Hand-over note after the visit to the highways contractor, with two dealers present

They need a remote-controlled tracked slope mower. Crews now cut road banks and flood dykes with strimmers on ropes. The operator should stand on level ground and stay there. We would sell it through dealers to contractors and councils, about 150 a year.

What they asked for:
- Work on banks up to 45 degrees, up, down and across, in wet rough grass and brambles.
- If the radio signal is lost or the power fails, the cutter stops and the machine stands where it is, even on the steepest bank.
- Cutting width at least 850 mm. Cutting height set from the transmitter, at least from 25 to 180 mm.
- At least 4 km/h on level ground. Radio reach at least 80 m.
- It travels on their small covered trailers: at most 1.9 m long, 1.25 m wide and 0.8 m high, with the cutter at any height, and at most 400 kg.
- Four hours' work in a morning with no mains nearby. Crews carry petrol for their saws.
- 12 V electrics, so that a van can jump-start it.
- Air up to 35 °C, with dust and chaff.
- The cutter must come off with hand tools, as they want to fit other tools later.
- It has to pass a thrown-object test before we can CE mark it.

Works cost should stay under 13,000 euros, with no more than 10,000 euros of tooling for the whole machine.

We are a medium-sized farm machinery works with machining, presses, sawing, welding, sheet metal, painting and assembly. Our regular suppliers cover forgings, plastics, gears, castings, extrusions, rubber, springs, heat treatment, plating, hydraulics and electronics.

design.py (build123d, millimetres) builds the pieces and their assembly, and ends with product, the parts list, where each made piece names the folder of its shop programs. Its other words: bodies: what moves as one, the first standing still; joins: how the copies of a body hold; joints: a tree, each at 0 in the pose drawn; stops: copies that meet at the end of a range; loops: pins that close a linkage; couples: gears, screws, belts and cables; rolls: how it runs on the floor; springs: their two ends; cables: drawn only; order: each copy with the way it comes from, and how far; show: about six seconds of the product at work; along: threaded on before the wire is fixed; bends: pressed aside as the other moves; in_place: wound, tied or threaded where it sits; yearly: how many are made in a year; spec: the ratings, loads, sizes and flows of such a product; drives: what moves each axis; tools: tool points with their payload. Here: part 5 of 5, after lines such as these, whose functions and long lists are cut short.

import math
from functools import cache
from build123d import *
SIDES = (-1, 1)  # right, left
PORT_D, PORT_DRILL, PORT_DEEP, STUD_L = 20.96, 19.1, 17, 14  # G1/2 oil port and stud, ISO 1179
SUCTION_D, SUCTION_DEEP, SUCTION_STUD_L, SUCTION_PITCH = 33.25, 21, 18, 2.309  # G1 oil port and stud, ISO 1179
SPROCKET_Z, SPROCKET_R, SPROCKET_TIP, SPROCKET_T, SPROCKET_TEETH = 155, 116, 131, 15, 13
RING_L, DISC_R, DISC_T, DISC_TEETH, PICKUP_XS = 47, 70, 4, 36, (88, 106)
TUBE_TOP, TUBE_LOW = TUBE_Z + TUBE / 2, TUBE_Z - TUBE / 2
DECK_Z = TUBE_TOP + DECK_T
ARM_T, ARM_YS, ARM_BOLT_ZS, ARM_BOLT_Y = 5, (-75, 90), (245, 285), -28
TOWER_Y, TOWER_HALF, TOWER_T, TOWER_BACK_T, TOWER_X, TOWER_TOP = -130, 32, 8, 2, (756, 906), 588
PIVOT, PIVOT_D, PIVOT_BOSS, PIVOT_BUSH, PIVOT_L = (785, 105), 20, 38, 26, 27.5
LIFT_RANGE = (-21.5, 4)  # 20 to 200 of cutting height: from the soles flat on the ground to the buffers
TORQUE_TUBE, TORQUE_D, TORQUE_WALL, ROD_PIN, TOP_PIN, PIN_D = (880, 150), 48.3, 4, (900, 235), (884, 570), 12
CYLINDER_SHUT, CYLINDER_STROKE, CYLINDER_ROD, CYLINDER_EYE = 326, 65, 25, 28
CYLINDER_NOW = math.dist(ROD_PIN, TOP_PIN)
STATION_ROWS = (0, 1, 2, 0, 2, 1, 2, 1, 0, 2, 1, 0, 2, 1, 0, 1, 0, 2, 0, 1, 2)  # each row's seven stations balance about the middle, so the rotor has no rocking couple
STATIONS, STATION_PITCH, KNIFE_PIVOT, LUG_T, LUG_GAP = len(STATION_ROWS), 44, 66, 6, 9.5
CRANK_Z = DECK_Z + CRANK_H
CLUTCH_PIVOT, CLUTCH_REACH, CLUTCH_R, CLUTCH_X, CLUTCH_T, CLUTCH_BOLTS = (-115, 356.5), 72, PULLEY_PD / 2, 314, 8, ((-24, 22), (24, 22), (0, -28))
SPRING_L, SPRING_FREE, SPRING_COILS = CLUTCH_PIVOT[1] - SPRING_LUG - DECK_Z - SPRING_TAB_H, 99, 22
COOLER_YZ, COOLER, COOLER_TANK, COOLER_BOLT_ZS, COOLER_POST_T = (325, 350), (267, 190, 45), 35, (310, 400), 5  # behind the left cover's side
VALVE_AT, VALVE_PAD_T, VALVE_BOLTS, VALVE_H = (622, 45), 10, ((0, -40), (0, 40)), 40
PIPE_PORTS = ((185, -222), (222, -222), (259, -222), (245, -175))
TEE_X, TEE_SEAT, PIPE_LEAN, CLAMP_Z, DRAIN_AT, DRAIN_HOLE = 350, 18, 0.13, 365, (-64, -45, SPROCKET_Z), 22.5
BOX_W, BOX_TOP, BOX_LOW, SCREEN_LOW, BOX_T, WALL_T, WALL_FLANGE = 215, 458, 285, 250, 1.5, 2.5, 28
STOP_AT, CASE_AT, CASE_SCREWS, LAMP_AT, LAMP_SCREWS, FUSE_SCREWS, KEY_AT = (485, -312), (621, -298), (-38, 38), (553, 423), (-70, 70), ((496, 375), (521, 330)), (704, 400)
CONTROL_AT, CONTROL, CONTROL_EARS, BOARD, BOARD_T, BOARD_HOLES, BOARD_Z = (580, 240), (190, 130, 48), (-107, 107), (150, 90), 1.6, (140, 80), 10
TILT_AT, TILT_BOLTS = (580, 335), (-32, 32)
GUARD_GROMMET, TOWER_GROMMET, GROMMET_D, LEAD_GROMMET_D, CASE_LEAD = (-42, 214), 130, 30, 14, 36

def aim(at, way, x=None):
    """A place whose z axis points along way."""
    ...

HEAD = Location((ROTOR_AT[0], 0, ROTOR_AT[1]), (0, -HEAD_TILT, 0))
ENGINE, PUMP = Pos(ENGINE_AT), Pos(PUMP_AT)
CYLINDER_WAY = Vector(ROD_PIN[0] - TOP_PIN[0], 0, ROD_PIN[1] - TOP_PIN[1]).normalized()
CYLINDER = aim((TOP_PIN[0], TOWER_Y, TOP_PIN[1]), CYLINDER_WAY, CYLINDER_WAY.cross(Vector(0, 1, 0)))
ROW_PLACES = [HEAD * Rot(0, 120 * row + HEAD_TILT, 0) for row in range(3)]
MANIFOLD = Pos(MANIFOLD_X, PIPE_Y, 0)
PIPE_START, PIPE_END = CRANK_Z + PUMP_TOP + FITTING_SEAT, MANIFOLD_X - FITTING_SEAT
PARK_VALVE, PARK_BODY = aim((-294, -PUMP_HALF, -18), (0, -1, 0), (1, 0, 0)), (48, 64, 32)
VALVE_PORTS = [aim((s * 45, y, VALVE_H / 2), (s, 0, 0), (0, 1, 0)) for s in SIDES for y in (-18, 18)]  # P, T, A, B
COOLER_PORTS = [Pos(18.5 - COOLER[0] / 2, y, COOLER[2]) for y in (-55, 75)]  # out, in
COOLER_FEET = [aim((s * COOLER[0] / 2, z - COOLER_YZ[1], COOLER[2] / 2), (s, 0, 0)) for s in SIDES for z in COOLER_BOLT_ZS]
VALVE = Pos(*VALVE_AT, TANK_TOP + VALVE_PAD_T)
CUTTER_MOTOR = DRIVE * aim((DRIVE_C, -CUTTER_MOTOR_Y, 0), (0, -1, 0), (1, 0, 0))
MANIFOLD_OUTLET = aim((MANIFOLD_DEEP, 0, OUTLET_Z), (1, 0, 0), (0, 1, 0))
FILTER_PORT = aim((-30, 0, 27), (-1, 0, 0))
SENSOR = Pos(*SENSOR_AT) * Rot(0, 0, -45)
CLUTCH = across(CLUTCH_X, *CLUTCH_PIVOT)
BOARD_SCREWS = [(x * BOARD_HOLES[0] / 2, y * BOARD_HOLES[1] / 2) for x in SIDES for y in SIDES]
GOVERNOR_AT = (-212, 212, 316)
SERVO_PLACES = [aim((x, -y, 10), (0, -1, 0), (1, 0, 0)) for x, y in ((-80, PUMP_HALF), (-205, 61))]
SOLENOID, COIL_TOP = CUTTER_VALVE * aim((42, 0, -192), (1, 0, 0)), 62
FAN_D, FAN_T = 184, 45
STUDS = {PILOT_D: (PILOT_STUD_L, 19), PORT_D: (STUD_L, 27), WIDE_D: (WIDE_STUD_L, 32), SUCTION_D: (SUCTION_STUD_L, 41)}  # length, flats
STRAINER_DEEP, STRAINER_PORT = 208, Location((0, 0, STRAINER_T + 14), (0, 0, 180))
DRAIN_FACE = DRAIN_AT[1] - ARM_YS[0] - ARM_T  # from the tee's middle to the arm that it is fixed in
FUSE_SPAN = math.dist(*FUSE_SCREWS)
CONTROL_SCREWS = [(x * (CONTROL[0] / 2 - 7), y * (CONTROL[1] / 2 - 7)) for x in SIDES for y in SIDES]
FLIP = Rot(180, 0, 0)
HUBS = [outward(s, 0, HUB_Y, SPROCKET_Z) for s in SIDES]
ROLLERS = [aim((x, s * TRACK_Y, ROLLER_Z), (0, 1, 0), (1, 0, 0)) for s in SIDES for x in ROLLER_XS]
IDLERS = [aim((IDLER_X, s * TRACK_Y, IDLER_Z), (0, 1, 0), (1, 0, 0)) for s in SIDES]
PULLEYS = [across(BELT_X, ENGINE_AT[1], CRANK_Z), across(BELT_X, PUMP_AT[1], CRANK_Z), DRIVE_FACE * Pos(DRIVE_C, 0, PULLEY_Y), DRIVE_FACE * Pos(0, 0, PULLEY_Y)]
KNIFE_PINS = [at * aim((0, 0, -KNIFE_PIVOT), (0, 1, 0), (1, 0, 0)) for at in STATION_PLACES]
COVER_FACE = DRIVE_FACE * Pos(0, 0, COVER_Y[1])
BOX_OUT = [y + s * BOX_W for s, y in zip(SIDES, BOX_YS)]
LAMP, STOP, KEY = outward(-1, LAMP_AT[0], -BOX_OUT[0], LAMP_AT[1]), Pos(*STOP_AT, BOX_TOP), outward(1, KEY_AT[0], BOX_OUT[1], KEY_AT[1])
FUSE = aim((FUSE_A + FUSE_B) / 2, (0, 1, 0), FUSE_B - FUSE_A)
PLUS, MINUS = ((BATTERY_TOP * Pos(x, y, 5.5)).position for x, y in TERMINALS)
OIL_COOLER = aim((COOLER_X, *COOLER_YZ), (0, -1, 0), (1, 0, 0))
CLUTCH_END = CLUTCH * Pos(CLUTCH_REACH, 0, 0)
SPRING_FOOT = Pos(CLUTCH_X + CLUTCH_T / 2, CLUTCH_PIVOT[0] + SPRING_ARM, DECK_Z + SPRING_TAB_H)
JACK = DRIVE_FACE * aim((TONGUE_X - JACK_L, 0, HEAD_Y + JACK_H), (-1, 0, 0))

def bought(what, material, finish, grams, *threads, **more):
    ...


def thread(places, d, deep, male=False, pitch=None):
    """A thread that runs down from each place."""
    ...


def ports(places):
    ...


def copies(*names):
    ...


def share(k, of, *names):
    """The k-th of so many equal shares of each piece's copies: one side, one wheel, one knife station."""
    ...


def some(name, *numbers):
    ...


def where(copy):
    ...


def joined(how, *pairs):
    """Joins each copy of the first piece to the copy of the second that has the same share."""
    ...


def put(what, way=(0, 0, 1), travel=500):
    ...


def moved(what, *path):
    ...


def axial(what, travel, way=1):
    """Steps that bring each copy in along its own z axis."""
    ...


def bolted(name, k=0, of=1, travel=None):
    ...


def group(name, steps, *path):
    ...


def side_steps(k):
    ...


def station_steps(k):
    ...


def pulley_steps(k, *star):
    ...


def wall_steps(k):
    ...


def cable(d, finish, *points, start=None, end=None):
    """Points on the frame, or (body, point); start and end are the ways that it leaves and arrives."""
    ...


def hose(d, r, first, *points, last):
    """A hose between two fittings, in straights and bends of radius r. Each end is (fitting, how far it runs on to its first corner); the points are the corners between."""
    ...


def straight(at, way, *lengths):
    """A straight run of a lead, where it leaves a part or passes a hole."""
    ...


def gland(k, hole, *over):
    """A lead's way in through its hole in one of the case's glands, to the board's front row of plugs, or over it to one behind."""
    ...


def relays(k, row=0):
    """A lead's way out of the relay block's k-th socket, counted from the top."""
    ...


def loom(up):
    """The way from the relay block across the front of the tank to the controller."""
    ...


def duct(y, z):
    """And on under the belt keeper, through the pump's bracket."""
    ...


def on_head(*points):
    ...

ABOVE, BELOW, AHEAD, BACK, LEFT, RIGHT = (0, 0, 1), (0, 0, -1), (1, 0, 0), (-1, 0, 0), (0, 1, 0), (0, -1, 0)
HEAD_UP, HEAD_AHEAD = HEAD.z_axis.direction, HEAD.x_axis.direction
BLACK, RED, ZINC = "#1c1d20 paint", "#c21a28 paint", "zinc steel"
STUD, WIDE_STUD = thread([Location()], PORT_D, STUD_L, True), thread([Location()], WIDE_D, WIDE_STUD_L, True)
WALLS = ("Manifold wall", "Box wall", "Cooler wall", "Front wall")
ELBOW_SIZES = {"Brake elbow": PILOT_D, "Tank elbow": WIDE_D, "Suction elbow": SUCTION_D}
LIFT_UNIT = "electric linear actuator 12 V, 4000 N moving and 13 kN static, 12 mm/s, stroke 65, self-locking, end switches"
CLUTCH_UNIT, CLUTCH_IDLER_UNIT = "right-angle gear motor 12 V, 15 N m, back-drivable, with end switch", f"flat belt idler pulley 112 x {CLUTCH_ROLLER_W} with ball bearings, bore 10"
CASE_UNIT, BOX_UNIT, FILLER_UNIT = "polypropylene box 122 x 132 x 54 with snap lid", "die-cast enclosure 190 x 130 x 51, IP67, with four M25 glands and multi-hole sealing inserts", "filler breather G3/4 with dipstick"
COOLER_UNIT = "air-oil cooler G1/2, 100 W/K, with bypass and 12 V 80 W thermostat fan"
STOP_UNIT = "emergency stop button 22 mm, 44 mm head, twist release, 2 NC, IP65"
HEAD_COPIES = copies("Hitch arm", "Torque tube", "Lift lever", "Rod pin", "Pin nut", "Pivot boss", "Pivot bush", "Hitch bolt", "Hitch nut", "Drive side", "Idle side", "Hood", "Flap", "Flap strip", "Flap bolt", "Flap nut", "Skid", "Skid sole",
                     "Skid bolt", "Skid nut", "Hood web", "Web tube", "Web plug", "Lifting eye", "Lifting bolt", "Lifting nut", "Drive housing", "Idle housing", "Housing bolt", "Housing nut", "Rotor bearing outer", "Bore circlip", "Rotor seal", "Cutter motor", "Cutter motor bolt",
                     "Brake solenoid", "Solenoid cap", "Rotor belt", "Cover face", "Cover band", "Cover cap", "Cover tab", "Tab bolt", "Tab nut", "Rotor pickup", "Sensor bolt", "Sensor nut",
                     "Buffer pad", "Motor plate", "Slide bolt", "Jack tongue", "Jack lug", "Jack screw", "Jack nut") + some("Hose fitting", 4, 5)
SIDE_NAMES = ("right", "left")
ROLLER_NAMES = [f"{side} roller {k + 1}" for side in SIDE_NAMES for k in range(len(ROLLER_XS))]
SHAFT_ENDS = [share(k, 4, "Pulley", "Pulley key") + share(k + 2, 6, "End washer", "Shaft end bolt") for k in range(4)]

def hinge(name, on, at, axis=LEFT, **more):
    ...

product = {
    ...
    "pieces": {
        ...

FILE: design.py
        "Brake solenoid": bought("solenoid cartridge valve 12 V 18 W, normally closed, G1/2", "steel", ZINC, 380, STUD, thread([Pos(0, 0, COIL_TOP + 10)], 12, 10, True, 1)),
        "Solenoid cap": bought("coil cap nut M12 x 1", "PA6", "#e6dc6a plastic", 12, thread([FLIP], 12, 12, pitch=1)),
        "Cutter valve": bought("hydraulic 4/3 solenoid valve NG6, tandem centre, 12 V 30 W, on a subplate with 140 bar relief valve", "steel", ZINC, 3600, ports(VALVE_PORTS)),
        "Oil filter": bought("spin-on return filter G3/4, 10 micron, 60 L/min, with head and 1.7 bar bypass", "steel and aluminium", BLACK, 900, WIDE_STUD, ports([FILTER_PORT])),
        "Suction strainer": bought("tank-top suction strainer G1, 125 micron, 60 L/min, with stand pipe and sealed flange", "aluminium and stainless gauze", "aluminium", 330, thread([STRAINER_PORT], SUCTION_D, SUCTION_DEEP)),
        "Oil cooler": bought(COOLER_UNIT, "aluminium", "aluminium", 2300, ports(COOLER_PORTS), thread(COOLER_FEET, 6, 12)),
        "Cooler fan": bought(COOLER_UNIT, "PA6", "black plastic", 900),
        "Filler neck": bought(FILLER_UNIT, "PA6", "#c9a9ab plastic", 60, WIDE_STUD),
        "Filler cap": bought(FILLER_UNIT, "PA6", "black plastic", 35),
        "Pipe fitting": bought("cutting ring stud fitting 15L x G1/2", "steel", ZINC, 105, STUD),
        "Branch fitting": bought("cutting ring stud fitting 10L x G1/2 with 0.8 mm orifice", "steel", ZINC, 90, STUD),
        "Charge relief valve": bought("non-return stud valve 15L x G1/2, opens at 15 bar", "steel", ZINC, 120, STUD),
        "Pipe tee": bought("cutting ring reducing tee 15L x 10L x 15L", "steel", ZINC, 170),
        "Gauge tee": bought("cutting ring tee 10L with stand pipe and capped test point M16 x 2", "steel", ZINC, 130),
        "Drain tee": bought("bulkhead tee 15L with two hose tails, M22 x 1.5", "steel", ZINC, 240, thread([aim((0, -DRAIN_FACE - 20, 0), RIGHT)], 22, 20, True, 1.5)),
        **{name: bought("hose end, 90 degree adjustable elbow G1/2, crimped", "steel", ZINC, 170, STUD) for name in ("Motor elbow", "Pump elbow", "Manifold elbow")},
        **{name: bought(f"hose end, 90 degree adjustable elbow {size}, crimped", "steel", ZINC, grams, thread([Location()], ELBOW_SIZES[name], STUDS[ELBOW_SIZES[name]][0], True))
           for name, size, grams in (("Brake elbow", "G1/4", 60), ("Tank elbow", "G3/4", 290), ("Suction elbow", "G1", 430))},
        "Hose fitting": bought("hose end, straight G1/2, crimped", "steel", ZINC, 130, STUD),
        "Screw plug": bought("screw plug G1/2 with seal, DIN 908", "steel", ZINC, 45, STUD),
        "Drain plug": bought("screw plug G3/4 with seal, DIN 908", "steel", ZINC, 80, WIDE_STUD),

        "Pipe clamp": bought("twin pipe clamp half DIN 3015-3 for 15 mm", "aluminium", "aluminium", 30),
        "Lift cylinder": bought(LIFT_UNIT, "aluminium and zinc", "aluminium", 1500),
        "Lift motor": bought(LIFT_UNIT, "steel", BLACK, 900),
        "Lift rod": bought(LIFT_UNIT, "stainless steel", "chrome", 600),
        "Clutch motor": bought(CLUTCH_UNIT, "zinc and steel", BLACK, 1200, thread([Pos(p) for p in CLUTCH_BOLTS], 6, 14)),
        "Clutch shaft": bought(CLUTCH_UNIT, "steel", "steel", 70, thread([Pos(0, 0, CLUTCH_T + 11)], 8, 11.3, True)),
        "Clutch sleeve": bought(CLUTCH_IDLER_UNIT, "steel", "steel", 70),
        "Clutch roller": bought(CLUTCH_IDLER_UNIT, "steel", ZINC, 650),
        "Battery": bought("sealed lead-acid starter battery 12 V 22 Ah", "ABS and lead", "black plastic", 6800),
        "Grommet": bought("rubber grommet for a 30 mm hole, 30 x 24, 2 mm panel", "rubber", "black rubber", 4, flexible=True),
        "Lead grommet": bought("rubber grommet for a 14 mm hole, 14 x 10, 1.5 mm panel", "rubber", "black rubber", 0.8, flexible=True),
        "Bracket grommet": bought("rubber grommet for a 30 mm hole, 30 x 24, 6 mm panel", "rubber", "black rubber", 5, flexible=True),
        "Rail plug": bought("ribbed plug for round tube 22 x 2", "LDPE", "black plastic", 2),
        "Web plug": bought("ribbed plug for round tube 26.9 x 2.6", "LDPE", "black plastic", 3),
        "Relay block": bought("sealed relay and fuse block 12 V: eight 40 A relays, eight blade fuses", "PA6", "black plastic", 420),
        "Fuse holder": bought("MIDI fuse holder with 60 A fuse", "PA6", "black plastic", 45, thread([Pos(s * FUSE_SPAN / 2, 0, 9) for s in SIDES], 4, 9)),
        "Control case": bought(BOX_UNIT, "aluminium", "aluminium", 560, thread([Pos(*p, BOARD_Z) for p in BOARD_SCREWS], 3, 8), thread([Pos(*p, CONTROL[2]) for p in CONTROL_SCREWS], 4, 12)),
        "Control lid": bought(BOX_UNIT, "aluminium", "aluminium", 200),
        "Tilt sensor": bought("two-axis inclinometer 5 V, 60 degrees, IP67", "PA6", "black plastic", 70),
        "Track pickup": bought("gear tooth speed sensor 5 V, IP67", "PA6", "black plastic", 25, thread([Pos(x, 0, 13) for x in PICKUP_XS], 4, 13)),
        "Rotor pickup": bought("flanged speed sensor 5 V, IP67", "aluminium", "aluminium", 40),
        "Receiver case": bought(CASE_UNIT, "PP", "#d3d6e4 plastic", 50),
        "Receiver lid": bought(CASE_UNIT, "PP", "#d3d6e4 plastic", 30),
        "Receiver": bought("2.4 GHz two-way industrial radio receiver 12 V: two monitored stop relays, one function relay, serial link", "ABS", "black plastic", 90),
        "Status lamp": bought("LED status lamp bar 12 V 4 W, IP67", "PC", "chrome", 130, thread([Pos(x, 0, 0) * FLIP for x in LAMP_SCREWS], 4, 10)),
        "Stop button": bought(STOP_UNIT, "PA6", "black plastic", 42, thread([Location()], 22, 13, True, 1.5)),
        "Stop button head": bought(STOP_UNIT, "PA6", "#f0381e plastic", 14),
        "Key switch": bought("ignition key switch 22 mm, 12 V 15 A, IP65", "zinc", "chrome", 70, thread([Location()], 22, 13, True, 1.5)),
    },
    "bodies": {
        "frame": ["Deck-1"],
        **{f"{side} sprocket": share(k, 2, "Travel motor shaft", "Sprocket key", "Sprocket hub", "Sprocket", "Disc spacer", "Speed disc", "Sprocket bolt") + share(k, 6, "End washer", "Shaft end bolt") for k, side in enumerate(SIDE_NAMES)},
        **{f"{side} idler": share(k, 2, "Idler", "Idler bearing outer") for k, side in enumerate(SIDE_NAMES)},
        **{name: share(k, 6, "Roller", "Roller bearing outer") for k, name in enumerate(ROLLER_NAMES)},
        "crankshaft": copies("Crankshaft") + SHAFT_ENDS[0],
        "pump shaft": copies("Pump shaft") + SHAFT_ENDS[1],
        "clutch": copies("Clutch shaft", "Clutch arm", "Clutch arm nut", "Clutch sleeve", "Clutch roller bolt"),
        "clutch roller": copies("Clutch roller"),
        "head": HEAD_COPIES,
        "lift cylinder": copies("Lift cylinder", "Lift motor"),
        "lift rod": copies("Lift rod"),
        "cutter motor": copies("Cutter motor shaft", "Star spacer", "Speed star") + SHAFT_ENDS[2],
        "rotor": copies("Rotor tube", "Rotor disc", "Drive stub", "Idle stub", "Knife lug", "Knife bush", "Knife bolt", "Knife nut", "Rotor bearing inner", "Shaft circlip") + SHAFT_ENDS[3],
        **{f"knives {k + 1}": share(k, STATIONS, "Knife") for k in range(STATIONS)},
    },
    "joins": [
        # MAG welds; the weld nuts are projection welded
        # the rotor is welded in a jig that holds its journals in line, the inner discs through the holes in its tube, then spin-balanced with small welded weights that aren't drawn
        *[[tube, side, "weld"] for tube in copies("Cross tube") for side in copies("Frame side")],
        *joined("weld", ("Cross tube", "Deck"), ("Frame side", "Deck"), ("Motor rib", "Frame side"), ("Belly tab", "Cross tube"), ("Deck weld nut", "Deck"), ("Guard sill", "Deck"), ("Sill weld nut", "Guard sill"),
                ("Tower cheek", "Deck"), ("Tower cheek", "Tower back"), ("Tower back", "Deck"), ("Tower rib", "Deck"), ("Pump bracket", "Deck"), ("Pump gusset", "Deck"), ("Pump gusset", "Pump bracket"),
                ("Pump stay", "Deck"), ("Battery tray", "Deck"), ("Beam rib", "Frame side"), ("Tension plate", "Guide tube"), ("Fork lock nut", "Guide tube"), ("Slide end", "Fork slide"), ("Fork base", "Fork slide"), ("Fork cheek", "Fork base"), ("Bar plate", "Cross bar"),
                ("Hitch arm", "Torque tube"), ("Lift lever", "Torque tube"), ("Pivot boss", "Hitch arm"), ("Pin flag", "Pivot pin"), ("Drive side", "Hood"), ("Idle side", "Hood"), ("Hood web", "Hood"), ("Hood web", "Web tube"), ("Skid sole", "Skid"),
                ("Knife lug", "Rotor tube"), ("Cover band", "Cover face"), ("Cover cap", "Cover face"), ("Cover cap", "Cover band"),
                ("Tank shell", "Tank floor"), ("Tank end", "Tank shell"), ("Tank end", "Tank floor"), ("Valve pad", "Tank shell"), ("Strainer pad", "Tank shell"), ("Tank baffle", "Tank floor"), ("Tank nut", "Tank floor"),
                ("Track shoe", "Guide tube"), ("Engine bearer", "Deck"), ("Buffer post", "Deck"), ("Buffer nut", "Buffer post"), ("Cooler post", "Deck"), ("Spring tab", "Deck"), ("Belt keeper", "Belt guard"),
                ("Buffer pad", "Hitch arm"), ("Jack tongue", "Motor plate"), ("Jack lug", "Drive side"), ("Tab nut", "Drive side"), ("Rotor disc", "Rotor tube")),
        *[[a, b, "weld"] for a, b in (
            *[(arm, "Cross tube-1") for arm in copies("Rear arm")], *[(piece, "Cross tube-3") for piece in copies("Pivot ear", "Tower rib")],
            *[(copy, plate) for k, plate in enumerate(("Right beam plate-1", "Left beam plate-1")) for copy in share(k, 2, "Frame side", "Beam rib", "Guide tube")],
            ("Guide tube-1", "Beam rib-2"), ("Guide tube-2", "Beam rib-4"), ("Rail foot-1", "Right rail-1"), ("Rail foot-2", "Left rail-1"),
            *[(disc, stub) for k, stub in enumerate(("Drive stub-1", "Idle stub-1")) for disc in share(k, 2, "Rotor disc")],
            *[(bearer, tube) for bearer in copies("Engine bearer") for tube in some("Cross tube", 1, 2)],
            *[(nut, side) for k, side in enumerate(("Drive side-1", "Idle side-1")) for nut in share(k, 2, "Housing nut", "Skid nut")],
            *[(sleeve, rail) for k, rail in enumerate(("Right rail-1", "Left rail-1")) for sleeve in share(k, 2, "Rail sleeve")],
            *[(nut, f"{wall}-1") for k, wall in enumerate(WALLS) for nut in share(k, len(WALLS), "Wall weld nut", "Foot weld nut")],
            *[(boss, "Tank shell-1") for boss in copies("Tank boss")[:-1]], ("Tank boss-4", "Tank floor-1"),
            ("Cover tab-1", "Cover band-1"), ("Cover tab-2", "Cover cap-1"), ("Cover tab-3", "Cover band-1"), ("Dip tube-1", "Tank boss-2"))],
        # the wheel bearings' inner rings are push fits, clamped between the axle's shoulder and the guard
        *joined("press", ("Roller bearing outer", "Roller"), ("Idler bearing outer", "Idler"), ("Pivot bush", "Pivot boss"), ("Rotor seal", "Drive housing"), ("Web plug", "Web tube")),
        ["Pin clip-1", "Top pin-1", "snap"], ["Rail plug-1", "Right rail-1", "press"], ["Rail plug-2", "Left rail-1", "press"],
        *[[a, b, "press"] for a, b in (("Rotor bearing inner-1", "Drive stub-1"), ("Rotor bearing inner-2", "Idle stub-1"), ("Rotor bearing outer-1", "Drive housing-1"))],
        ["Rotor bearing outer-2", "Idle housing-1", "press"],  # a J7 push fit, in which the ring can shift along the axis
        # cutting rings, which union nuts draw into the pipes and which can be undone
        *[[f"{pipe}-1", fitting, "crimp"] for pipe, fittings in (
            ("Long drain pipe", some("Pipe fitting", 1, 5)), ("Short drain pipe", some("Pipe fitting", 2, 6)), ("Relief pipe", ["Pipe fitting-3", "Pipe tee-1"]), ("Link pipe", ["Pipe tee-1", "Charge relief valve-1"]),
            ("Gauge tee", ["Pipe tee-1"]), ("Branch pipe", ["Gauge tee-1", "Branch fitting-1"]), ("Motor drain pipe", ["Pipe fitting-4", "Drain tee-1"])) for fitting in fittings],
    ],
    "joints": [
        *[hinge(f"{side} sprocket", "frame", at) for side, at in zip(SIDE_NAMES, HUBS)],
        # each idler's fork can be set from 28 back to 30 ahead, and the cutter motor along its slots; both are taken as locked
        *[hinge(f"{side} idler", "frame", at) for side, at in zip(SIDE_NAMES, IDLERS)],
        *[hinge(name, "frame", at) for name, at in zip(ROLLER_NAMES, ROLLERS)],
        hinge("crankshaft", "frame", PULLEYS[0], AHEAD), hinge("pump shaft", "frame", PULLEYS[1], AHEAD),
        # the spring holds the clutch in, and follows the belts' stretch below 0; the motor lifts it out while the engine starts
        hinge("clutch", "frame", CLUTCH, AHEAD, range=[-12, 23]), hinge("clutch roller", "clutch", CLUTCH_END, AHEAD),
        {**hinge("lift", "frame", Pos(PIVOT[0], 0, PIVOT[1]), RIGHT, range=LIFT_RANGE), "moves": "head"},
        hinge("lift cylinder", "frame", CYLINDER, RIGHT, range=[-3, 7]),
        {"name": "lift rod", "type": "slide", "on": "lift cylinder", "moves": "lift rod", "at": tuple(CYLINDER.position), "axis": tuple(CYLINDER_WAY), "range": [CYLINDER_SHUT - CYLINDER_NOW, CYLINDER_SHUT + CYLINDER_STROKE - CYLINDER_NOW]},
        hinge("cutter motor", "head", PULLEYS[2]), hinge("rotor", "head", HEAD),
        *[hinge(f"knives {k + 1}", "rotor", at, slack=True) for k, at in enumerate(KNIFE_PINS)],
    ],
    "loops": [{"between": ["lift rod", "head"], "at": (ROD_PIN[0], TOWER_Y, ROD_PIN[1]), "axis": LEFT}],  # over a hump its pin rides along the levers' slots, until the hitch meets the buffers
    "stops": [{"joint": "lift", "at": LIFT_RANGE[1], "between": ["Buffer pad-1", "Buffer-1"]}],
    "springs": [{"copy": "Clutch spring-1", "from": ["frame", tuple(SPRING_FOOT.position)], "to": ["clutch", tuple((SPRING_FOOT * Pos(0, 0, SPRING_L)).position)]}],
    "couples": [
        # the pump follows the engine only with the clutch in, and drives the three motors through oil, at no fixed ratio
        *[{"follows": f"{side} idler", "drive": f"{side} sprocket", "between": share(k, 2, "Idler", "Sprocket"), "belt": f"Track-{k + 1}"} for k, side in enumerate(SIDE_NAMES)],
        *[{"follows": name, "drive": f"{SIDE_NAMES[k // 3]} sprocket", "between": [f"Roller-{k + 1}", f"Sprocket-{k // 3 + 1}"], "belt": f"Track-{k // 3 + 1}"} for k, name in enumerate(ROLLER_NAMES)],
        {"follows": "pump shaft", "drive": "crankshaft", "between": some("Pulley", 2, 1), "belt": "Pump belt-1"},
        {"follows": "rotor", "drive": "cutter motor", "between": some("Pulley", 4, 3), "belt": "Rotor belt-1"},
    ],
    "drives": [
        {"joint": "crankshaft", "by": ["Engine block-1", "Crankshaft-1"], "rated": 26.5, "peak": 28, "speed": 21600},
        *[{"joint": f"{side} sprocket", "by": share(k, 2, "Travel motor", "Travel motor shaft"), "rated": 260, "peak": 300, "speed": 650, "brake": True} for k, side in enumerate(SIDE_NAMES)],
        # at the 140 bar relief the cutter motor gives 16 N m and its pump takes 20.3, which leaves the engine 6 N m for the tracks
        {"joint": "cutter motor", "by": ["Cutter motor-1", "Cutter motor shaft-1"], "rated": 15, "peak": 16, "speed": 16800},
        {"joint": "lift", "by": ["Lift cylinder-1", "Lift rod-1"], "rated": 430, "peak": 480, "speed": 4, "brake": True},
        {"joint": "clutch", "by": ["Clutch motor-1", "Clutch shaft-1"], "rated": 15, "peak": 25, "speed": 30},
    ],
    "bends": [[belt, "Clutch roller-1"] for belt in copies("Pump belt")],
    "tools": [{"on": "Hood-1", "at": tuple(HEAD.position), "payload_kg": 10}],  # wet grass that clings in the hood: an estimate
    "rolls": {"along": AHEAD, "wheels": [[f"{side} sprocket", f"Sprocket-{k + 1}"] for k, side in enumerate(SIDE_NAMES)]},  # it runs on the tracks, which the sprockets drive
    # Oil
    #   suction, 38 L/min at 1.2 m/s: tank, strainer, DN25 hose, gear pump and charge pump
    #   cutter, 29 L/min: gear pump, valve, cutter motor, valve, cooler, filter, tank
    #   travel: each piston pump and its motor are a closed loop, which the charge pump fills at 15 bar; cross-port relief valves in the pump hold it to 140 bar
    #   track brakes: charge pressure lifts them through the park valve; without current or without charge pressure their springs put them on
    #   charge surplus: relief pipe, link pipe, charge relief valve, manifold; the branch pipe's orifice bleeds air, and drops the pressure once the pump stops
    #   leakage: drain pipes, manifold, tank, with nothing in the way
    #   pressure hoses SAE 100R17, 210 bar: DN5 bends to R45, DN10 to R65, DN12 to R90; return hoses EN 854 2TE: DN8 to R50, DN12 to R70; suction hose to R100
    # Supply rails
    #   12 V starter: battery, 22 Ah, 150 A for seconds, on 16 mm2; charged at 20 A by the engine's coil
    #   12 V main: battery, 60 A fuse, 10 mm2 to the relay block; through the key switch to the receiver and the board's 5 V regulator
    #   12 V switched: two main relays, 40 A each, with their contacts in series. Their coils lie in series with the key switch, the stop button and the receiver's two stop relays, which open at the
    #     transmitter's stop or a lost signal. Any one of them, whatever the processor does, stops ignition and lift, puts the track brakes on,
    #     centres the cutter valve, which brakes the rotor, and lets the swash plates spring to neutral
    #   12 V cutter: from the switched rail through a relay that the receiver's function relay pulls; the board reads it back
    #   5 V: switching regulator on the controller board, 0.5 A, for its processor, the tilt sensor and the three pickups
    # Drivers and inputs
    #   lift motor, 12 A peak: two reversing relays, 2 x 2.5 mm2      clutch motor, 8 A peak: a relay, 2 x 1.5 mm2
    #   starter solenoid and ignition: a relay each, engine loom      status lamp, 0.4 A: a low-side switch on the board, by way of the relay block and gland 4
    #   relay coils: the board's low-side switches, gland 4, beside the board's own feed from a 15 A fuse, the cutter rail, the 5 V regulator's feed and the main relays' test line
    #   cutter valve, 2 x 2.5 A, and rotor brake valve, 1.5 A: the cutter rail and the board's MOSFETs, gland 2, with the rotor pickup
    #   swash servos, 2 x 2 A: 12 V and a pulse from the board, gland 1, with the two track pickups
    #   park valve, 1.2 A: a MOSFET; governor, 1 A: 12 V and a pulse; receiver (serial) and tilt sensor (two voltages): all by gland 3
    #   cooler fan, 7 A: its own thermostat, from a 10 A fuse
    # On the board, plugs that fit one another have the same pin-out: the cutter relay's contact is a JST VH, park valve and receiver are JST XA of 2 and 3 pins
    # Leads and hoses are tied to the frame, and the leads end in sealed plugs; ties and plugs aren't drawn
    "cables": [
        cable(8, "red rubber", *straight(PLUS + (0, 7, 0), LEFT, 0, 6), (523, -195, 345), (470, -202, 312), (434, -189, 296), (428, -135, 255), *duct(1, 1), (267, -40, 242), (284, -40, 340), *straight((235, -36, 394), AHEAD, 10, 0)),
        cable(8, "black rubber", *straight(MINUS + (0, 7, 0), LEFT, 0, 6), (672, -198, 351), (560, -203, 300), (470, -202, 272), (437, -192, 262), (425, -141, 240), *duct(1, -1), (275, -32, 219), *straight((262, 0, 226), RIGHT, 8, 0)),
        cable(6, "red rubber", *straight(PLUS + (0, -7, 0), RIGHT, 0, 8), (572, -310, 367), (586, -360, 366), (568, -397, 356), *straight((FUSE * Pos(FUSE_SPAN / 2, -11, 6.5)).position, -FUSE.y_axis.direction, 10, 0)),
        cable(6, "red rubber", *relays(2), (702, -298, 390), (666, -318, 394), (615, -380, 404), (560, -401, 402), *straight((FUSE * Pos(-FUSE_SPAN / 2, -11, 6.5)).position, -FUSE.y_axis.direction, 10, 0)),
        cable(6, "black rubber", *relays(3), (736, -275, 372), *straight(MINUS + (7, 0, 0), AHEAD, 4, 0)),
        cable(4, "black rubber", *relays(0), (708, -298, 412), (660, -320, 416), (580, -362, 423), *straight((LAMP_AT[0], BOX_OUT[0], LAMP_AT[1]), LEFT, 10, 0)),
        cable(5, "black rubber", *relays(1), (708, -290, 401), (620, -298, 410), *straight((STOP * Pos(10.5, 0, -38)).position, AHEAD, 15, 0)),
        cable(5, "black rubber", *relays(4), (736, -100, 368), (732, 130, 375), (708, 235, 395), *straight((KEY * Pos(0, 0, -40)).position, RIGHT, 15, 0)),
        cable(4, "black rubber", *relays(4, 1), (723, -270, 380), (724, -100, 384), (721, 110, 386), (650, 180, 376), *straight((OIL_COOLER * Pos(0, 12, COOLER[2] + FAN_T)).position, RIGHT, 20, 0)),
        cable(5, "black rubber", (CASE_AT[0] - 6, CASE_AT[1] + 22, BOX_TOP + 17), *straight((CASE_AT[0] - 2, CASE_AT[1] + CASE_LEAD, BOX_TOP), BELOW, -3, 6), (650, -262, 428), (705, -275, 416), *relays(1, 1)[::-1], start=LEFT),  # supply, stop chain and cutter relay
        cable(6, "red rubber", *loom(5), *gland(3, 1)),
        cable(6, "black rubber", *loom(11.5), (650, 124, 219), *gland(3, 0, (-4, -54, 23), (-3, -42, 28), (-2, -28, 32), (-1, -20, 19)), end=BELOW),
        cable(5, "red rubber", *loom(-3.2), *gland(3, 2)),
        cable(7, "black rubber", *relays(6), (726, -220, 336), (722, -168, 322), *straight((TOWER_X[0], TOWER_Y, DECK_Z + TOWER_GROMMET), AHEAD, -4, 8), (800, TOWER_Y, 306), (836, TOWER_Y, 335),
              *[("lift cylinder", p) for p in straight((CYLINDER * Pos(-46, 0, 173)).position, CYLINDER_WAY, 12, 0)]),
        cable(7, "black rubber", *relays(7), (728, -245, 305), (692, -205, 280), (560, -203, 255), (470, -202, 248), (434, -189, 244), (422, -135, 226), *duct(-1, 1), (240, -56, 224), (150, -70, 260), (92, -80, 305), *straight((80, -43, CRANK_Z), RIGHT, 8, 0)),
        cable(6, "black rubber", *relays(8), (728, -245, 285), (692, -205, 255), (560, -203, 232), (470, -202, 226), (440, -189, 224), (418, -135, 212), *duct(-1, -1), (274, -60, 196), (277, -100, 199), *straight((277, -109, CLUTCH_PIVOT[1] - 131), BELOW, 10, 0)),
        cable(4, "black rubber", (CASE_AT[0] + 4, CASE_AT[1] + 22, BOX_TOP + 17), *straight((CASE_AT[0] + 2.6, CASE_AT[1] + CASE_LEAD, BOX_TOP), BELOW, -3, 6), (655, -228, 422), (706, -180, 385), (714, -60, 340), (708, 80, 275), (680, 120, 252), (622, 126, 228), *gland(2, 1), start=LEFT),
        cable(4, "black rubber", *straight((TILT_AT[0] + 22, TILT_AT[1], DECK_Z + 17), AHEAD, 0, 20), (695, 332, 208), (712, 270, 208), (710, 180, 204), (680, 142, 196), (622, 134, 197), *gland(2, 2, (4, -56, 15), (8, -45, 21), (12, -38, 30), (14, -27, 33), (15, -18, 20)), end=BELOW),
        *[cable(5, "black rubber", *straight((VALVE * Pos(x, 20, VALVE_H + 24)).position, LEFT, 0, 10), (down, 108, 448), (down, 117, 400), (567 + e, 117, 335), (563 + e, 117, 290), (562 + e, 119, 245), *gland(1, hole)) for x, down, e, hole in ((-62, 584, -4, 0), (62, 676, 4, 1))],
        cable(4, "black rubber", *on_head(*straight((CUTTER_MOTOR * SOLENOID * Pos(0, -18, 40)).position, -(CUTTER_MOTOR * SOLENOID).y_axis.direction, 0, 10)), (780, -292, 405), (772, -286, 350), (826, -280, 302), (834, -268, 262), (810, -250, 243), (772, -236, 240), (758, -190, 258),
              (722, -130, 250), (716, 60, 245), (680, 118, 243), (590, 119, 220), *gland(1, 2)),  # it hangs in a slack loop from the solenoid to its first tie, at the buffer post
        cable(4, "black rubber", *on_head(*straight((COVER_FACE * SENSOR * Pos(0, 15, 8)).position, (COVER_FACE * SENSOR).y_axis.direction, 0, 10), (826, -584, 440), (806, -540, 438), (812, -450, 405)), (830, -375, 350), (836, -310, 255), (812, -258, 216), (772, -238, 222), (758, -190, 243),
              (722, -130, 235), (716, 60, 232), (680, 117, 236), (640, 119, 224), (588, 118, 209), *gland(1, 3)),
        *[cable(5, "black rubber", *straight((PUMP * at * Pos(-8, -68, 22)).position, BELOW, 0, 8), (at.position.X + 335, -304, z), (340, -308, z), (402, -296, z), (416, -230, z), (414, -120, z + 60), (414, 60, z + 60), (446, 120, z + 20), (500, 126, z), *gland(0, hole))
          for at, z, hole in zip(SERVO_PLACES, (222, 214), (1, 0))],
        cable(4, "black rubber", *straight((DISC_R + 44, -492, SPROCKET_Z), AHEAD, 0, 4), (140, -478, 174), (170, -410, 197), (230, -345, 197), (340, -318, 198), (408, -298, 204), (423, -230, 207), (431, -165, 214), (434, -120, 212), (434, 70, 214), (435, 108, 209), (452, 119, 205), (502, 128, 203), *gland(0, 2)),
        cable(4, "black rubber", *straight((DISC_R + 44, 492, SPROCKET_Z), AHEAD, 0, 4), (140, 478, 174), (170, 410, 197), (300, 345, 196), (388, 260, 198), (398, 150, 202), (401, 122, 202), (420, 116, 202), (465, 126, 199), (502, 134, 200), *gland(0, 3)),
        cable(4, "black rubber", *straight((PUMP * PARK_VALVE * Pos(15, 62, 16)).position, AHEAD, 0, 8), (48, -304, 320), (52, -322, 250), (110, -318, 210), (160, -317, 206), (340, -314, 206), (404, -300, 230), (416, -230, 230), (414, -120, 290), (414, 60, 290), (446, 118, 252), (520, 120, 232), (578, 127, 226), *gland(2, 0)),
        cable(4, "black rubber", *straight((ENGINE * Pos(GOVERNOR_AT) * Pos(0, 0, -38)).position, BELOW, 0, 12), (104, 322, 330), (135, 345, 215), (295, 338, 197), (384, 256, 203), (394, 150, 208), (399, 120, 208), (424, 116, 208), (470, 122, 198), (520, 125, 197), (570, 128, 197), *gland(2, 3)),
        hose(16, 90, ("Pump elbow-1", 30), last=("Motor elbow-1", 30)),
        hose(16, 90, ("Pump elbow-2", 30), last=("Motor elbow-2", 30)),
        hose(16, 90, ("Pump elbow-3", 30), (-40, 0, 222), (-70, 130, 225), last=("Motor elbow-4", 50)),
        hose(16, 90, ("Pump elbow-4", 40), (-4, 80, 218), last=("Motor elbow-5", 40)),
        hose(11, 50, ("Brake elbow-3", 75), (-135, -215, 235), last=("Brake elbow-1", 75)),
        hose(11, 50, ("Brake elbow-4", 70), (-150, -250, 250), (-110, -60, 275), (-115, 100, 265), last=("Brake elbow-2", 75)),
        hose(14, 50, ("Motor elbow-3", 0), last=(aim((DRAIN_AT[0], DRAIN_AT[1] - 72, DRAIN_AT[2]), RIGHT), 0)),
        hose(14, 50, ("Motor elbow-6", 25), (DRAIN_AT[0], ARM_YS[1] + 3, TUBE_TOP + 14), last=(aim((DRAIN_AT[0], DRAIN_AT[1] + 45, DRAIN_AT[2]), LEFT), 20)),
        hose(33, 100, ("Suction elbow-1", 105), (60, -200, 492), (140, -150, 458), (290, -102, 465), last=("Suction elbow-2", 40)),
        hose(20, 90, ("Pump elbow-5", 78), (80, -112, 455), (200, -84, 452), (300, -56, 457), (385, -12, 460), last=("Hose fitting-1", 45)),
        hose(20, 90, ("Hose fitting-2", 35), (828, 80, 434), (972, 80, 440), last=("Hose fitting-4", 25)),
        hose(20, 90, ("Hose fitting-3", 38), (845, 134, 440), (996, 134, 462), last=("Hose fitting-5", 25)),
        hose(20, 70, ("Manifold elbow-1", 24), last=("Tank elbow-1", 24)),
        hose(20, 70, ("Hose fitting-9", 90), last=("Hose fitting-8", 40)),
        hose(20, 70, ("Hose fitting-7", 72), last=("Hose fitting-6", 0)),
        cable(11, "#55585e rubber", (313, 116, 548), (329, 115, 528), (334, 101, 482), (328, 58, 460), (300, 30, 452), (284, 30, 429), start=AHEAD, end=BELOW),  # the fuel tank's breather hose
    ],
    "order": [
        put(["Frame side-1"]), put("Cross tube", LEFT, 50), put(["Frame side-2"], LEFT, 50), put("Deck"), put("Deck weld nut", BELOW, 20), put("Engine bearer", BELOW, 60), put("Belly tab", BELOW, 20),
        put(["Motor rib-1"], LEFT, 20), put(["Motor rib-2"], RIGHT, 20), put("Guard sill"), *axial("Sill weld nut", 10), put("Rear arm", BACK, 50), put("Pivot ear", (1, 0, -1), 80),
        put("Buffer post"), *axial("Buffer nut", 10), put("Tower back"), put("Tower cheek"), put("Tower rib", BELOW, 60), put("Pump bracket"), put("Pump gusset"), put("Pump stay"), put("Battery tray"),
        put("Spring tab"), put("Cooler post"),
        put("Beam rib"), put("Right beam plate", RIGHT, 150), put("Left beam plate", LEFT, 150), put("Guide tube"), put("Tension plate"), put("Fork lock nut"), put("Track shoe"), *axial("Buffer", 20),
        *side_steps(0), *side_steps(1),
        {"put": copies("Track"), "in_place": "wound"},  # endless, and levered on from the side with the idlers drawn back
        put("Drain tee", LEFT, 80), *axial(["Panel nut-3"], 50),
        *group("pumps", [put(copies("Piston pump", "Gear pump", "Swash servo", "Servo cap", "Park valve", "Pump shaft")),
                         *axial(copies("Pump elbow") + some("Brake elbow", 3, 4) + some("Pipe fitting", 1, 2, 3, 4) + ["Suction elbow-1", "Pulley key-2"], 30)], (-60, 0, 0), (0, 0, 500)),
        *axial(some("Pump bolt", 1, 2), 150), *bolted("Pump", 2, 3), *axial("Bracket grommet", 20),
        moved(copies("Clutch motor", "Clutch shaft"), (-36, 0, 0), (0, 0, 400)), *bolted("Clutch motor"),
        put("Clutch arm", AHEAD, 150), *axial("Clutch arm nut", 20), moved("Clutch spring", (30, 0, 0), (0, 0, 300)), put(copies("Clutch sleeve", "Clutch roller"), AHEAD, 150), *bolted("Clutch roller"),
        moved(copies("Engine block", "Engine cowl", "Fuel tank", "Muffler", "Air cleaner", "Governor", "Crankshaft"), (0, 40, 0), (0, 0, 600)),
        *bolted("Engine"), *axial(["Pulley key-1"], 20),
        *pulley_steps(0), *pulley_steps(1), {"put": copies("Pump belt"), "in_place": "wound"},  # endless, and laid on with the clutch out
        *group("belt guard", [put("Belt guard"), put("Belt keeper", BACK, 100)], (100, 0, 0)), *bolted("Belt guard"), *axial("Grommet", 20),
        *group("twin pipes", [put(copies("Long drain pipe", "Short drain pipe")), *axial("Pipe clamp", 14), *bolted("Clamp")], (0, 0, 500)),
        put(copies("Relief pipe", "Motor drain pipe")), put("Pipe tee", AHEAD, 40), put("Link pipe", AHEAD, 40), moved("Gauge tee", (0, 0, -14), (200, 0, 0)), moved("Branch pipe", (-14, 0, 0), (0, -250, 0)),
        *group("controller", [put("Control case"), put("Controller board"), *axial("Board screw", 60), put("Control lid"), *axial("Lid screw", 20)], (0, 15, 0), (0, 0, 400)), put("Tilt sensor"), *axial("Case bolt", 400),
        *group("tank", [put("Tank shell"), *axial(copies("Tank boss")[:-1], 20), put("Dip tube", BELOW, 50), put("Valve pad"), put("Strainer pad"), put(["Tank end-1"], BACK, 30), put(["Tank end-2"], AHEAD, 30),
                        *group("tank floor", [put("Tank floor"), put("Tank baffle"), put("Tank nut"), *axial(["Tank boss-4"], 20)], (0, 0, -200)),
                        put("Suction strainer"), *bolted("Strainer"), put(copies("Filler neck", "Filler cap")), *axial(copies("Tank elbow", "Drain plug", "Oil filter") + ["Suction elbow-2"], 30), *axial(["Hose fitting-6"], 30),
                        *group("valve", [put("Cutter valve"), *axial(some("Hose fitting", 1, 2, 3, 9), 30)], (0, 0, 100)), *bolted("Valve")], (0, 0, 500)),
        *bolted("Tank"),
        *group("manifold", [put("Manifold"), *axial(some("Pipe fitting", 5, 6) + copies("Charge relief valve", "Branch fitting", "Manifold elbow") + ["Screw plug-3"], 30),
                            *group("manifold wall", wall_steps(0), (-80, 0, 0)), *bolted("Manifold")], (25, 0, 0), (0, 0, 400)),
        *group("relays", [*wall_steps(1), put("Relay block", BACK, 50), *bolted("Relay")], (0, 0, 400)),
        *group("cooler", [*wall_steps(2), put(copies("Oil cooler", "Cooler fan"), RIGHT, 300), *bolted("Cooler", 0, 2), *axial(some("Hose fitting", 7, 8), 30)], (0, 0, 400)), *bolted("Cooler", 1, 2),
        *group("front wall", wall_steps(3), (0, 0, 400)),
        *bolted("Wall", travel=150),
        put("Battery"), put("Battery rod"), put("Battery bar"), *axial("Battery nut", 20),
        *group("right cover", [put("Right cover"), *axial("Lead grommet", 10), put(copies("Stop button", "Stop button head")), *axial(["Panel nut-1"], 60), put("Status lamp", RIGHT, 30), *axial("Lamp screw", 20), put("Fuse holder", LEFT, 30), *axial("Fuse screw", 20),
                               put("Receiver case"), put("Receiver"), *axial("Receiver screw", 60), *axial("Small nut", 20), put("Receiver lid")], (0, 0, 400)),
        *group("left cover", [put("Left cover"), put("Key switch", LEFT, 60), *axial(["Panel nut-2"], 60)], (0, 0, 400)), *bolted("Cover"),
        put("Rear guard", BACK, 50), *bolted("Guard"),
        *[step for k, rail in enumerate(("Right rail", "Left rail")) for step in group(rail.lower(), [put(rail), *axial(share(k, 2, "Rail sleeve"), 25), put(share(k, 2, "Rail foot", "Rail plug"), BELOW, 30)], (0, 0, 600))], *bolted("Rail"), *bolted("Foot"),
        *group("cross bar", [put("Cross bar"), *axial("Bar plate", 20)], (0, 0, 300)), *bolted("Bar"),
        *group("hitch", [put("Torque tube"), *[put([lever], RIGHT, 120) for lever in copies("Lift lever")[::-1]], put(["Hitch arm-1"], RIGHT, 30), put(["Hitch arm-2"], LEFT, 30), *axial("Buffer pad", 20), *axial("Pivot boss", 40), *axial("Pivot bush", 20)], (300, 0, 0)),
        *[step for k, s in enumerate(SIDES) for step in group(f"pivot pin {k + 1}", [put(share(k, 2, "Pivot pin")), *axial(share(k, 2, "Pin flag"), 20)], (0, -70 * s, 0), (0, 0, -150))], *bolted("Flag"),
        put(copies("Lift cylinder", "Lift motor", "Lift rod"), AHEAD, 200), put("Pin sleeve"), *axial("Top pin", 100), *axial("Pin washer", 20), put("Pin clip", -where("Pin clip-1").x_axis.direction, 40), *axial("Rod pin", 60), *axial("Pin nut", 20),
        *group("head", [
            put("Hood"), put("Drive side", RIGHT, 30), put("Idle side", LEFT, 30), *axial(copies("Housing nut", "Skid nut", "Tab nut"), 10), put("Jack lug", RIGHT, 30),
            put("Hood web", HEAD_UP - HEAD_AHEAD, 150), put("Web tube", LEFT, 420), *axial("Web plug", 20),
            put("Lifting eye", HEAD_UP, 60), *bolted("Lifting"),
            *[step for k in range(2) for step in (*axial(share(k, 2, "Flap"), 30), *axial(share(k, 2, "Flap strip"), 30))], *bolted("Flap"),
            *group("rotor", [
                put("Rotor tube"),
                *[step for k, stub in enumerate(("Drive stub", "Idle stub")) for step in group(stub.lower(), [put(stub), *[put([disc], (0, SIDES[k], 0), 200) for disc in share(k, 2, "Rotor disc")]], (0, 150 * SIDES[k], 0))],
                *[put([lug for k in range(STATIONS) if STATION_ROWS[k] == row for lug in share(k, STATIONS, "Knife lug")], -at.z_axis.direction, 50) for row, at in enumerate(ROW_PLACES)],
                *[step for k in range(STATIONS) for step in station_steps(k)]], HEAD_UP * -400),
            *group("drive bearing", [put("Drive housing"), put(share(0, 2, "Rotor bearing inner", "Rotor bearing outer"), LEFT, 40), put("Bore circlip", LEFT, 20)], (0, -100, 0)),  # pressed on by a sleeve on the inner ring, through the seal's bore
            put(["Shaft circlip-1"], RIGHT, 50), put("Rotor seal", RIGHT, 50),
            put(share(1, 2, "Rotor bearing inner", "Rotor bearing outer"), LEFT, 60), put(["Shaft circlip-2"], LEFT, 50), put("Idle housing", LEFT, 60),  # pressed on by its inner ring; the housing slides over it
            *bolted("Housing"),
            *[step for k in range(2) for step in group(f"skid {k + 1}", [put(share(k, 2, "Skid")), put(share(k, 2, "Skid sole"), -HEAD_UP, 30)], HEAD_UP * -150)],
            *bolted("Skid"),
            *group("cutter motor", [put("Motor plate"), put("Jack tongue", RIGHT, 30), put(copies("Cutter motor", "Cutter motor shaft"), LEFT, 70), *axial("Cutter motor bolt", 25)], (0, 62, 0)),
            *axial("Brake solenoid", 20), *axial("Solenoid cap", 20), *axial(some("Hose fitting", 4, 5), 15),
            *group("jack", [put("Jack screw"), *axial("Jack nut", 60, -1)], JACK.z_axis.direction * 40, (0, -100, 0)),
            *axial(some("Pulley key", 3, 4), 20), *pulley_steps(2, *axial("Star spacer", 20), *axial("Speed star", 20)), *pulley_steps(3),
            {"put": copies("Rotor belt"), "in_place": "wound"},  # endless, and laid on with the motor slid in
            *bolted("Slide"),  # once the jack screw has tensioned the belts
            *group("belt cover", [put("Cover face"), put("Cover band", LEFT, 30), put("Cover cap", LEFT, 30), put("Cover tab", LEFT, 50), put("Rotor pickup", RIGHT, 30), *bolted("Sensor")], (0, -120, 0)),
            *bolted("Tab"),
        ], (500, 0, 0)), *bolted("Hitch"),
        put("Belly plate", BELOW, 150), *bolted("Belly"),
    ],
    "show": [
        {"move": {"crankshaft": 720, "cutter motor": 720, "lift": -21}, "seconds": 1.5},
        {"move": {"crankshaft": 2160, "cutter motor": 2160, "roll": 700}, "seconds": 3, "steady": True},
        {"move": {"crankshaft": 2880, "cutter motor": 2520, "lift": 4}, "seconds": 1.5},
        {"move": {"clutch": 23}, "seconds": 0.5},
    ],
    "spec": {"size": [1683, 1105, 705], "grams": 349000, "volts": 12,
             "loads": [{"joint": "lift", "newton_metres": 480}, *[{"joint": f"{side} sprocket", "newton_metres": 260} for side in SIDE_NAMES], {"joint": "rotor", "newton_metres": 28}],  # the rotor's: braking on the shock valves
             "flows": [{"of": "hydraulic oil", "bar": bar, "in": (*PIPE_PORTS[k], PIPE_START + 3), "out": tuple((MANIFOLD * MANIFOLD_OUTLET * Pos(0, 0, -STUD_L - 2)).position), "bore": 10} for k, bar in enumerate((1, 1, 15))]},
}
